People who fit out data racks keep asking us for something to tidy the patch cords between a panel and the switch under it. I'd like a horizontal finger duct, one unit high, with a cover that hides the slack. Plan on 20,000 a year. It goes on the front rails of a 19-inch EIA-310-D rack: nominal panel width 482.6 mm, unit height 44.45 mm, and M5 or M6 fixings in the middle holes of the unit, 465.1 mm apart. Finished and with the cover on, it has to stay inside its own unit, so the gear above and below can still be pulled out. Keep it within 70 mm of the rails' front face and under 0.8 kg.

It should take 24 cords of 6 mm at any one point and be no more than 40% full, so you can still pull one out. Cords come in from above and below, with a way in at least every 50 mm, and must go in and out without being unplugged. Some run through to the back of the rack, plug and all (RJ45, 11.7 x 6.6 mm). Allow for 50 N of cords on the lower side. That mustn't bend anything for good, or push the duct more than 1 mm into the unit below, cover on or off.

The cover comes off by hand from the front with the rack running, no tools. Pulling one end free should take 10 to 40 N, so it's easy but doesn't drop off when brushed. It mustn't rattle. This is a dry indoor room, and hands and cords are in there all the time, so no sharp edges.

The designer's answer:

**What the rack fixes and what the cords ask**

The rack sets the back: a 482.6 x 43.66 mm panel in a 44.45 mm unit, with one fixing at each end, 465.1 mm apart. Everything else stands in front of the rails.

Twenty-four cords of 6 mm fill 24 x 28.3 = 679 mm². At 40% full they need a channel of 1,700 mm². The load is 50 N on the lower side. The hard case is a bundle that has slid forward, so that the fingers' tips carry it all.

A flat panel with rings would be lighter, but it neither shuts the cords in nor gives an entry every 50 mm. I choose a U-shaped channel with slotted walls and a separate cover.

**Fitting a cover inside one unit**

With square walls 43.66 mm apart outside, a cover over them needs 1.2 mm of sheet and about 0.5 mm of play a side. That makes 47 mm, which is too high. A narrower square channel would fit but wastes height at the back. Instead the walls lean in by 4 degrees. The web keeps its full 43.66 mm, while the finger tips come down to 36.04 mm. The cover's flanges pass outside them and the cover is 40.24 mm high. The play is 0.9 mm a side at the tips and 0.5 mm at the flanges' edges.

A lean of 2 degrees would be enough for the cover, but not for the sag. With all 50 N on the tips they drop about 3.8 mm. They would have 2.2 mm of room and stand 1.6 mm in the unit below, where 1 mm is allowed.

The body is 60 mm deep and the cover's face adds 1.2 mm. The clear channel is about 56 x 37 mm, or 2,070 mm², so 24 cords fill 33% of it. Using all 70 mm would hold more, but longer fingers bend more easily.

**Fingers that let a cord in and keep it there**

A plain comb lets cords fall out as soon as the cover is off. I give the fingers T-shaped heads 35 mm wide on 10 mm stems, at 45 mm pitch. That leaves ten windows a wall, 35 x 40 mm, each with a 10 mm throat. A 6 mm cord slips through the throat sideways and the heads' shoulders hold it. Nine T-fingers and two end fingers with wider stems make up each wall.

Each head ends in a lip folded inward and leaning forward by 15 degrees. Its rounded bend leads the cover on, and its front edge is the cover's stop.

Three ovals in the web, 122 x 22 mm, pass a plug to the rear. They span 406 mm and lie between the mounting slots.

**Sheet thickness**

A plastic wall as stiff as 1.2 mm steel would be about 5.4 mm thick, and two of them would take a fifth of the clear height that steel leaves at the web. I use DC01 steel, whose lowest yield is 140 MPa.

With 50 N on the tips of nine lower T-fingers, each takes 5.6 N at 47 mm from the narrow root of its stem. The stress is 5.6 x 47 / 2.4 = 109 MPa. In 1.0 mm sheet it would be 157 MPa and the stems could stay bent. In 1.5 mm sheet the two pieces would weigh 810 g before paint. So both are 1.2 mm.

**A latch with the end fingers as springs**

A hinged cover would swing into a neighbour's space, and screws need a tool. I use four snaps, one near each end of each flange. A pressed dimple would have to stand 3.0 mm in from the flange to catch 1 mm behind the lip's rounded bend, too much for this sheet so near an edge. A bent tongue reaches that far easily.

Each tongue is rooted at the flange's free edge and leans inward by 35 degrees toward the face. Its root goes on first, so its inner side is a ramp. The tongue is only 4.9 mm long and hardly bends. The end finger gives instead: it is 21.3 mm wide and springs in by 1.0 mm, or 1.16 mm with two coats of paint.

As a cantilever 56 mm long the finger has a rate of 3EI/L³ = 11 N/mm. The web gives too, so I expect 7.5 to 11 N/mm. At the nominal fold the stress at its stem's root is at most 12.8 N x 46 mm / 5.1 mm³, about 115 MPa. A tip that stands 0.25 mm too far out brings it to about 140 MPa, the lowest yield.

In the lip's bend begins a window 9 mm wide for the 6 mm tongue. Its front edge slopes at 30 degrees, so a pull on the cover cams the finger in again. Two fingers an end give 2 x 1.16 x 7.5 x tan(30 + 16.7) = 18 N at low friction, and about 35 N with the stiffer rate and a friction of 0.45. With the lip's own 15 degrees alone, the low figure would be 11 N, too near the floor.

When shut, the fingers stay pressed in by 0.5 mm, before paint. The slope then draws the cover against the lips, and nothing rattles.

**Making 20,000 a year**

The fold of the walls sets the latch. An error of 0.25 degree moves a finger tip by 0.25 mm, half that preload; 0.5 degree uses it up and leaves only what the paint adds. A press brake would also need 80,000 bends a year for the bodies alone. Both pieces therefore come from progressive dies that pierce, notch, fold and part them, with the bends coined. At 25 strokes a minute, a year's bodies take 13 hours.

The dies ask for one inside radius of 1 mm throughout, rounded corners, and no strip narrower than the sheet is thick. A 10 mm root strip keeps the cable windows clear of the wall's bend. The openings round the tongues run through the cover's bend, so they need no separate relief. An insert strikes the extra 15 degrees on each latch window's edge.

Edges are brushed, then both pieces get a fine-textured black powder coat of 0.08 mm, which is protection enough for steel in a dry indoor room.

**Packing and fitting**

There are no bought parts; the rack's own two screws hold the body. The height over the end fingers is gauged at 36.04 ± 0.5 mm before coating. After coating, the cover is pushed on until four tongues click, at an estimated 22 to 43 N an end.

At the rack the cover comes off, the body is screwed on and the cords are laid in. The driver passes between the end fingers' lips, which are 23 mm apart. The 10 x 7 mm slots take M5 or M6.

**Check against the brief**

- Rack fit: met. The panel is 482.6 mm wide with slots at 465.1 mm.
- Inside the unit: met when the duct is centred, 43.82 mm painted against 44.45. The slots allow about 0.5 mm of height adjustment either way on M6 and 1 mm on M5, so the installer must centre the duct.
- Depth: met, 61.2 mm against 70.
- Mass: met. 82.8 cm³ of steel is 650 g, about 670 g painted.
- Cords: met, 33% full, with an entry every 45 mm and throats of 10 mm. Plugs pass the ovals.
- 50 N without lasting bend: to be tested. If the fingers share the load evenly, the stems hold by the sum above, 109 MPa against 140. The web round the two screws carries the twist, up to 50 N x 60 mm = 3 N·m; its stress there isn't worked out yet and must be before release.
- Sag: within the limit by estimate, to be tested, but the shut cover's lower tongues don't hold with the load at the tips. With the load spread over the lower wall and the cover off, the tips may drop 1.75 mm: about 0.25 mm from the stems' own bending and 1.5 mm from the web's twist. A bundle that has slid forward will push them down further. Its arm is 60 mm instead of about 30, so the twist gives 2 x 1.5 = 3.0 mm, and the stems give 5.6 x (50³ - 10³) / 3EI = 0.8 mm. That makes 3.8 mm, and the tips have 4.1 mm of room before they reach the unit below. The shut cover sinks up to 0.55 mm under the spread load. In the same ratio it sinks 0.55 x 3.8 / 1.75 = 1.2 mm with the load at the tips, or up to 0.55 x 2.9 / 0.85 = 1.9 mm if the 0.9 mm of play is first taken off both drops, and has 2.0 mm of room. But the lower tongues catch a free finger by only 1.0 mm, or 1.16 mm with two coats of paint, so by this sum they let go there. The cover must get a rest on the body, and the pull be worked out again. A deeper catch alone won't do: at 1.9 mm it would stress the end fingers to 115 x 1.9 / 1.16 = 188 MPa, past their lowest yield. Before release the sag must be measured with 50 N at the tips, cover on and off, and the lower tongues must be seen to hold.
- Cover pull: 18 to 35 N an end by estimate at the nominal fold, to be tested with the struck slopes on the first pieces. Tips 0.25 mm too far out, which the gauge lets through, can bring it to 35 x 1.41 / 1.16 = 43 N, over the 40 N allowed. The gauge's upper limit must come down, which also keeps the end fingers below their lowest yield.
- Rattle: met at the nominal fold, to be confirmed on coated pieces.
- Sharp edges: to be checked on each piece after brushing.

Weak spots: a T-finger can take a set from about 7 N at its tip if someone leans on it, or if the 50 N of cords hangs on only seven of them. That stays open, and wider stems must be worked out. Nothing guides the cover lengthwise, so it must be lined up by eye to 1.5 mm. If the walls are folded 0.5 degree too far in, a 20 N push down on the cover could free the lower tongues, hence the gauge. An M5 pan head of 9.5 mm bears on only 1.25 mm each side of the slot, so it needs a wide washer. There is no earth point; the duct is for insulated data cords only.

design.py (build123d, millimetres) builds the pieces and their assembly, and ends with product, the parts list, where each made piece names the folder of its shop programs. Its other words: bodies: what moves as one, the first standing still; joints: a tree, each at 0 in the pose drawn; after: joints that move first; holds_by: the pair that keeps a setting, or hand, or load; lifted: off the floor for this move; stops: copies that meet at the end of a range; order: each copy with the way it comes from, and how far; show: about six seconds of the product at work; comes_out: pulls right out; limbs: a latch, tab or flap that bends as part of its piece; carries: the load of its use; yearly: how many are made in a year; spec: the ratings, loads, sizes and flows of such a product; turn: leaves its place by turning; tools: tool points with their payload.

FILE: design.py
"""1U horizontal finger duct with a snap-on cover: two pieces of folded, powder-coated steel sheet."""
from math import cos, degrees, radians, sin, tan

from build123d import *


SHEET = 1.2  # stock gauge of both pieces
BEND_R = 1.0  # inside, on every bend
MID_R, OUTER_R = BEND_R + SHEET / 2, BEND_R + SHEET
PUNCH_R = SHEET / 2  # corners of the small cut-outs
COAT = 0.08  # powder, on both pieces
LENGTH, HEIGHT = 482.6, 43.66  # EIA-310-D 1U panel: of the web; the cover is as long, but lower

# Body
DEPTH = 60
TOE = 4  # degrees: the walls lean in, so that the cover's flanges and the loaded fingers' tips have room to sag
LIP, LIP_ANGLE = 4.5, 15  # flat of the lip on every finger, which leans forward and leads the cover on
NOSE = OUTER_R * cos(radians(LIP_ANGLE)) + LIP * sin(radians(LIP_ANGLE))  # from the lips' front to the centre of their bend
WALL = (DEPTH - NOSE - OUTER_R) / cos(radians(TOE))  # flat between its two bends
TIP = HEIGHT / 2 - WALL * sin(radians(TOE))  # from the duct's middle to the outside of a finger's tip
SLOT_PITCH = 465.1  # EIA-310-D, middle hole of the unit
SLOT_L, SLOT_W = 10, 7  # the usual 19-inch panel slot, for an M5 or M6 rack screw
OVALS, OVAL_PITCH, OVAL_L, OVAL_W = 3, 142, 122, 22
WINDOWS, FINGER_PITCH = 10, 45
STEM, THROAT = 10, 10
ROOT, HEAD = 10, 10  # depth of the strip along the web, and of a finger's head
WINDOW_R, HEAD_R = 3, 2
WINDOW_W, WINDOW_D = FINGER_PITCH - STEM, DEPTH - ROOT - HEAD

# Latch: a tongue of the cover presses an end finger in and passes its sill; the sill's slope then draws the cover home
LATCH_PITCH = 452
LATCH_W, LATCH_D = 9, 7.5
SILL_ANGLE = 30  # slope of the window's front edge: half is the lip's lean, and the die coins the rest
SILL_Y = NOSE - OUTER_R * cos(radians(SILL_ANGLE))  # its crest, behind the lips' front
SILL_Z = OUTER_R * (1 - sin(radians(SILL_ANGLE)))  # and under the wall's face
CATCH = 1.0  # of the tongue past the crest of a free finger's sill
PRELOAD = 0.5  # the shut cover holds the end fingers in by so much, twice the tolerance of their coined fold
SEAT = SILL_Y + (CATCH - PRELOAD) / tan(radians(SILL_ANGLE))  # where the tongue then bears on the slope, behind the lips
PLAY = 0.9  # between a flange and the fingers' tips; the lean leaves 0.5 at the flange's edge
TONGUE_W, TONGUE_GAP, TONGUE_ANGLE = 6, 2.5, 35
TONGUE_L = (PLAY + SILL_Z + CATCH - BEND_R * (1 - cos(radians(TONGUE_ANGLE)))) / sin(radians(TONGUE_ANGLE))
TONGUE_RUN = BEND_R * sin(radians(TONGUE_ANGLE)) + TONGUE_L * cos(radians(TONGUE_ANGLE))  # along the flange
BRIDGE = 1.6  # the flange's edge, on which a tongue is rooted
CUT_W = TONGUE_W + 2 * TONGUE_GAP

# Cover
COVER_H = 2 * (TIP + PLAY + SHEET)
FLANGE = SHEET + SEAT + TONGUE_RUN + PUNCH_R + BRIDGE
CORNER_R, HANG_D = 2.8, 3.2  # the hanging hole is concentric with the flange's corner
COVER_GAP = 38


def sheet_edges(piece):
    """The edges that run through the sheet."""
    return piece.edges().filter_by(GeomType.LINE).filter_by(lambda e: abs(e.length - SHEET) < 0.01)


def latch_corners(piece):
    """Those at the corners of the four latch cut-outs."""
    return sheet_edges(piece).filter_by(lambda e: abs(abs(e.center().X) - LATCH_PITCH / 2) < CUT_W)


def make_body():
    """Origin: middle of the web's back. The fingers point to -y."""
    with BuildPart() as body:
        # Web, two walls and two lips
        with BuildSketch(Plane.YZ):
            with BuildLine():
                web = PolarLine((-SHEET / 2, 0), HEIGHT / 2 - OUTER_R, 90)
                heel = JernArc(web @ 1, web % 1, MID_R, 90 + TOE)
                wall = PolarLine(heel @ 1, WALL, direction=heel % 1)
                nose = JernArc(wall @ 1, wall % 1, MID_R, 90 - TOE - LIP_ANGLE)
                PolarLine(nose @ 1, LIP, direction=nose % 1)
            trace(line_width=SHEET)
            mirror(about=Plane.XZ)
        extrude(amount=LENGTH / 2, both=True)

        # Latch windows
        with BuildSketch(Plane.YZ.offset(LATCH_PITCH / 2), Plane.YZ.offset(-LATCH_PITCH / 2)):
            with Locations((-DEPTH, TIP - OUTER_R)):
                Polygon((0, NOSE * tan(radians(SILL_ANGLE))), (NOSE, 0), (LATCH_D, 0), (LATCH_D, LIP), (0, LIP), align=None)
            mirror(about=Plane.XZ)
        extrude(amount=LATCH_W / 2, both=True, mode=Mode.SUBTRACT)
        fillet(latch_corners(body), PUNCH_R)

        # Cable windows and their throats, through both walls; the fingers' heads and lips are rounded
        with BuildSketch() as window:
            with Locations((0, -ROOT - WINDOW_D / 2)):
                RectangleRounded(WINDOW_W, WINDOW_D, WINDOW_R)
                Rectangle(THROAT, DEPTH, align=(Align.CENTER, Align.MAX))
            fillet(window.vertices().group_by(Axis.Y)[1].sort_by(Axis.X)[1:3], HEAD_R)
        cutter = extrude(amount=HEIGHT, both=True, mode=Mode.PRIVATE)
        with GridLocations(FINGER_PITCH, 0, WINDOWS, 1):
            add(cutter, mode=Mode.SUBTRACT)
        fillet(sheet_edges(body).group_by(Axis.Y)[0], HEAD_R)

        # Pass-through ovals and mounting slots in the web
        with BuildSketch(Plane.XZ):
            with GridLocations(OVAL_PITCH, 0, OVALS, 1):
                SlotOverall(OVAL_L, OVAL_W)
            with GridLocations(SLOT_PITCH, 0, 2, 1):
                SlotOverall(SLOT_L, SLOT_W)
        extrude(amount=SHEET, mode=Mode.SUBTRACT)
    return body.part


def make_cover():
    """Origin: middle of the outer face. The flanges point to +z."""
    with BuildPart() as cover:
        # Face and two flanges
        with BuildSketch(Plane.YZ):
            with Locations((0, FLANGE)):
                RectangleRounded(COVER_H, 2 * FLANGE, OUTER_R)
                RectangleRounded(COVER_H - 2 * SHEET, 2 * (FLANGE - SHEET), BEND_R, mode=Mode.SUBTRACT)
                Rectangle(COVER_H, FLANGE, align=(Align.CENTER, Align.MIN), mode=Mode.SUBTRACT)
        extrude(amount=LENGTH / 2, both=True)

        # Rounded corners with their hanging holes
        fillet(cover.edges().filter_by(Axis.Y).group_by(Axis.Z)[-1], CORNER_R)
        with BuildSketch(Plane.XZ):
            with Locations((0, FLANGE - CORNER_R)), GridLocations(LENGTH - 2 * CORNER_R, 0, 2, 1):
                Circle(HANG_D / 2)
        extrude(amount=HEIGHT, both=True, mode=Mode.SUBTRACT)

        # Openings round the tongues, right through the bend; they show whether a tongue is in its window
        with GridLocations(LATCH_PITCH, COVER_H, 2, 2):
            Box(CUT_W, 2 * OUTER_R, 2 * (FLANGE - BRIDGE), mode=Mode.SUBTRACT)

        # Four tongues, which hang from the flanges' edges and lean inward
        with BuildSketch(Plane.YZ.offset(LATCH_PITCH / 2), Plane.YZ.offset(-LATCH_PITCH / 2)):
            with BuildLine():
                neck = PolarLine(((COVER_H - SHEET) / 2, FLANGE), BRIDGE + PUNCH_R, -90)
                knee = JernArc(neck @ 1, neck % 1, MID_R, -TONGUE_ANGLE)
                PolarLine(knee @ 1, TONGUE_L, direction=knee % 1)
            trace(line_width=SHEET)
            mirror(about=Plane.YZ)
        extrude(amount=TONGUE_W / 2, both=True)
        fillet(latch_corners(cover), PUNCH_R)
    return cover.part


LYING = Pos(0, -OUTER_R, OUTER_R) * Rot(TOE, 0, 0) * Pos(0, OUTER_R, HEIGHT / 2 - OUTER_R)
INWARD = Vector(0, 1, 0).rotate(Axis.X, TOE)
OFFERED = (LYING * Pos(0, -DEPTH - COVER_GAP, -COVER_H / 2)).position

if __name__ == "__main__":
    assembly = Compound(children=[
        LYING * make_body(),  # Body-1
        Location((0, OFFERED.Y - COVER_H / 2, 0)) * make_cover(),  # Cover-1
    ])

# The cover is pushed on until it meets the lips (25 N an end), and pulled off by one end (21 N). The four end fingers are its springs.
SHUT, UPRIGHT = COVER_GAP - SHEET, 90 - TOE
PIVOT = [0, OFFERED.Y + OFFERED.Z / 2 / tan(radians(UPRIGHT / 2)), OFFERED.Z / 2]
CREST = SHUT - SEAT + SILL_Y  # the tongues' tips pass over the sills
CLEAR = CREST - CATCH / tan(radians(TONGUE_ANGLE))  # their ramps are off them
FINGER_ROOT = ROOT + WINDOW_R
FLEX, HELD = (degrees(travel / (DEPTH - SEAT - FINGER_ROOT)) for travel in (CATCH + 2 * COAT, PRELOAD))  # passing a tongue, and with the cover shut
FINGERS = {"upper left finger": (-1, 1), "upper right finger": (1, 1), "lower left finger": (-1, -1), "lower right finger": (1, -1)}
RELAXED, FLEXED, SEATED = (dict.fromkeys(FINGERS, angle) for angle in (0, FLEX, HELD))


def end_finger(name, end, wall):
    """An end finger, which bends about its root toward the middle of the duct."""
    x0, x1 = sorted((end * (WINDOWS - 1) * FINGER_PITCH / 2, end * (LENGTH / 2 + 1)))
    z0, z1 = sorted((0, wall * HEIGHT))
    root = -FINGER_ROOT  # the root strip and the web give too, which softens the finger to 7.5 N/mm
    hinge = LYING * Pos(end * LATCH_PITCH / 2, root, wall * (HEIGHT / 2 - SHEET))
    return {"name": name, "of": "Body-1", "box": [[x0, -DEPTH - 1, z0], [x1, root, z1]],
            "at": list(hinge.position), "axis": [wall, 0, 0], "range": [0, FLEX]}


product = {
    "name": "1U horizontal finger duct with cover",
    "yearly": 20000,
    "pieces": {  # the paint is a fine-textured powder coat
        "Body": {"folder": "body", "material": "steel DC01", "finish": "black paint"},
        "Cover": {"folder": "cover", "material": "steel DC01", "finish": "black paint"},
    },
    "bodies": {"duct": ["Body-1"], "cover": ["Cover-1"]},
    # There is no pivot or guide: a hand picks the cover up, turns it and pushes it on, and only then do its four snaps hold it
    # The fingers aren't bent beforehand: the tongues cam them in as they pass, going on and coming off
    "joints": [{"name": "cover", "type": "turn-slide", "on": "duct", "moves": "cover",
                "at": PIVOT, "axis": list(INWARD), "about": [-1, 0, 0],
                "range": {"slide": [0, SHUT], "turn": [0, UPRIGHT]}, "after": FLEXED,
                "comes_out": True, "lifted": True, "holds_by": ["Cover-1", "Body-1"]}],
    "stops": [{"joint": "cover.slide", "at": SHUT, "between": ["Cover-1", "Body-1"]}],
    "limbs": [end_finger(name, *sides) for name, sides in FINGERS.items()],
    "order": [{"put": ["Body-1"]}, {"put": ["Cover-1"], "from": [0, 0, 1], "travel": HEIGHT}],
    "show": [
        {"move": {"cover.turn": UPRIGHT}, "seconds": 1},
        {"move": {"cover.slide": CLEAR}, "seconds": 0.8},
        {"move": {"cover.slide": CREST, **FLEXED}, "seconds": 0.4},
        {"move": {"cover.slide": SHUT, **SEATED}, "seconds": 0.2},
        {"move": {"cover.slide": SHUT}, "seconds": 1.4},
        {"move": {"cover.slide": CREST, **FLEXED}, "seconds": 0.4},
        {"move": {"cover.slide": CLEAR, **RELAXED}, "seconds": 0.2},
        {"move": {"cover.slide": 0}, "seconds": 0.8},
        {"move": {"cover.turn": 0}, "seconds": 0.8},
    ],
    "carries": [{"on": ["Body-1"], "newtons": 50}],
    "spec": {
        "mates": [["Body-1", "rack 19 1U"]],
        "swap": {"pull": list(-INWARD), "grip": "Body-1", "tools": True},  # the cover comes off by hand, the rack's two screws with a driver
        "size": [LENGTH, None, HEIGHT],
        "grams": 670,
    },
}
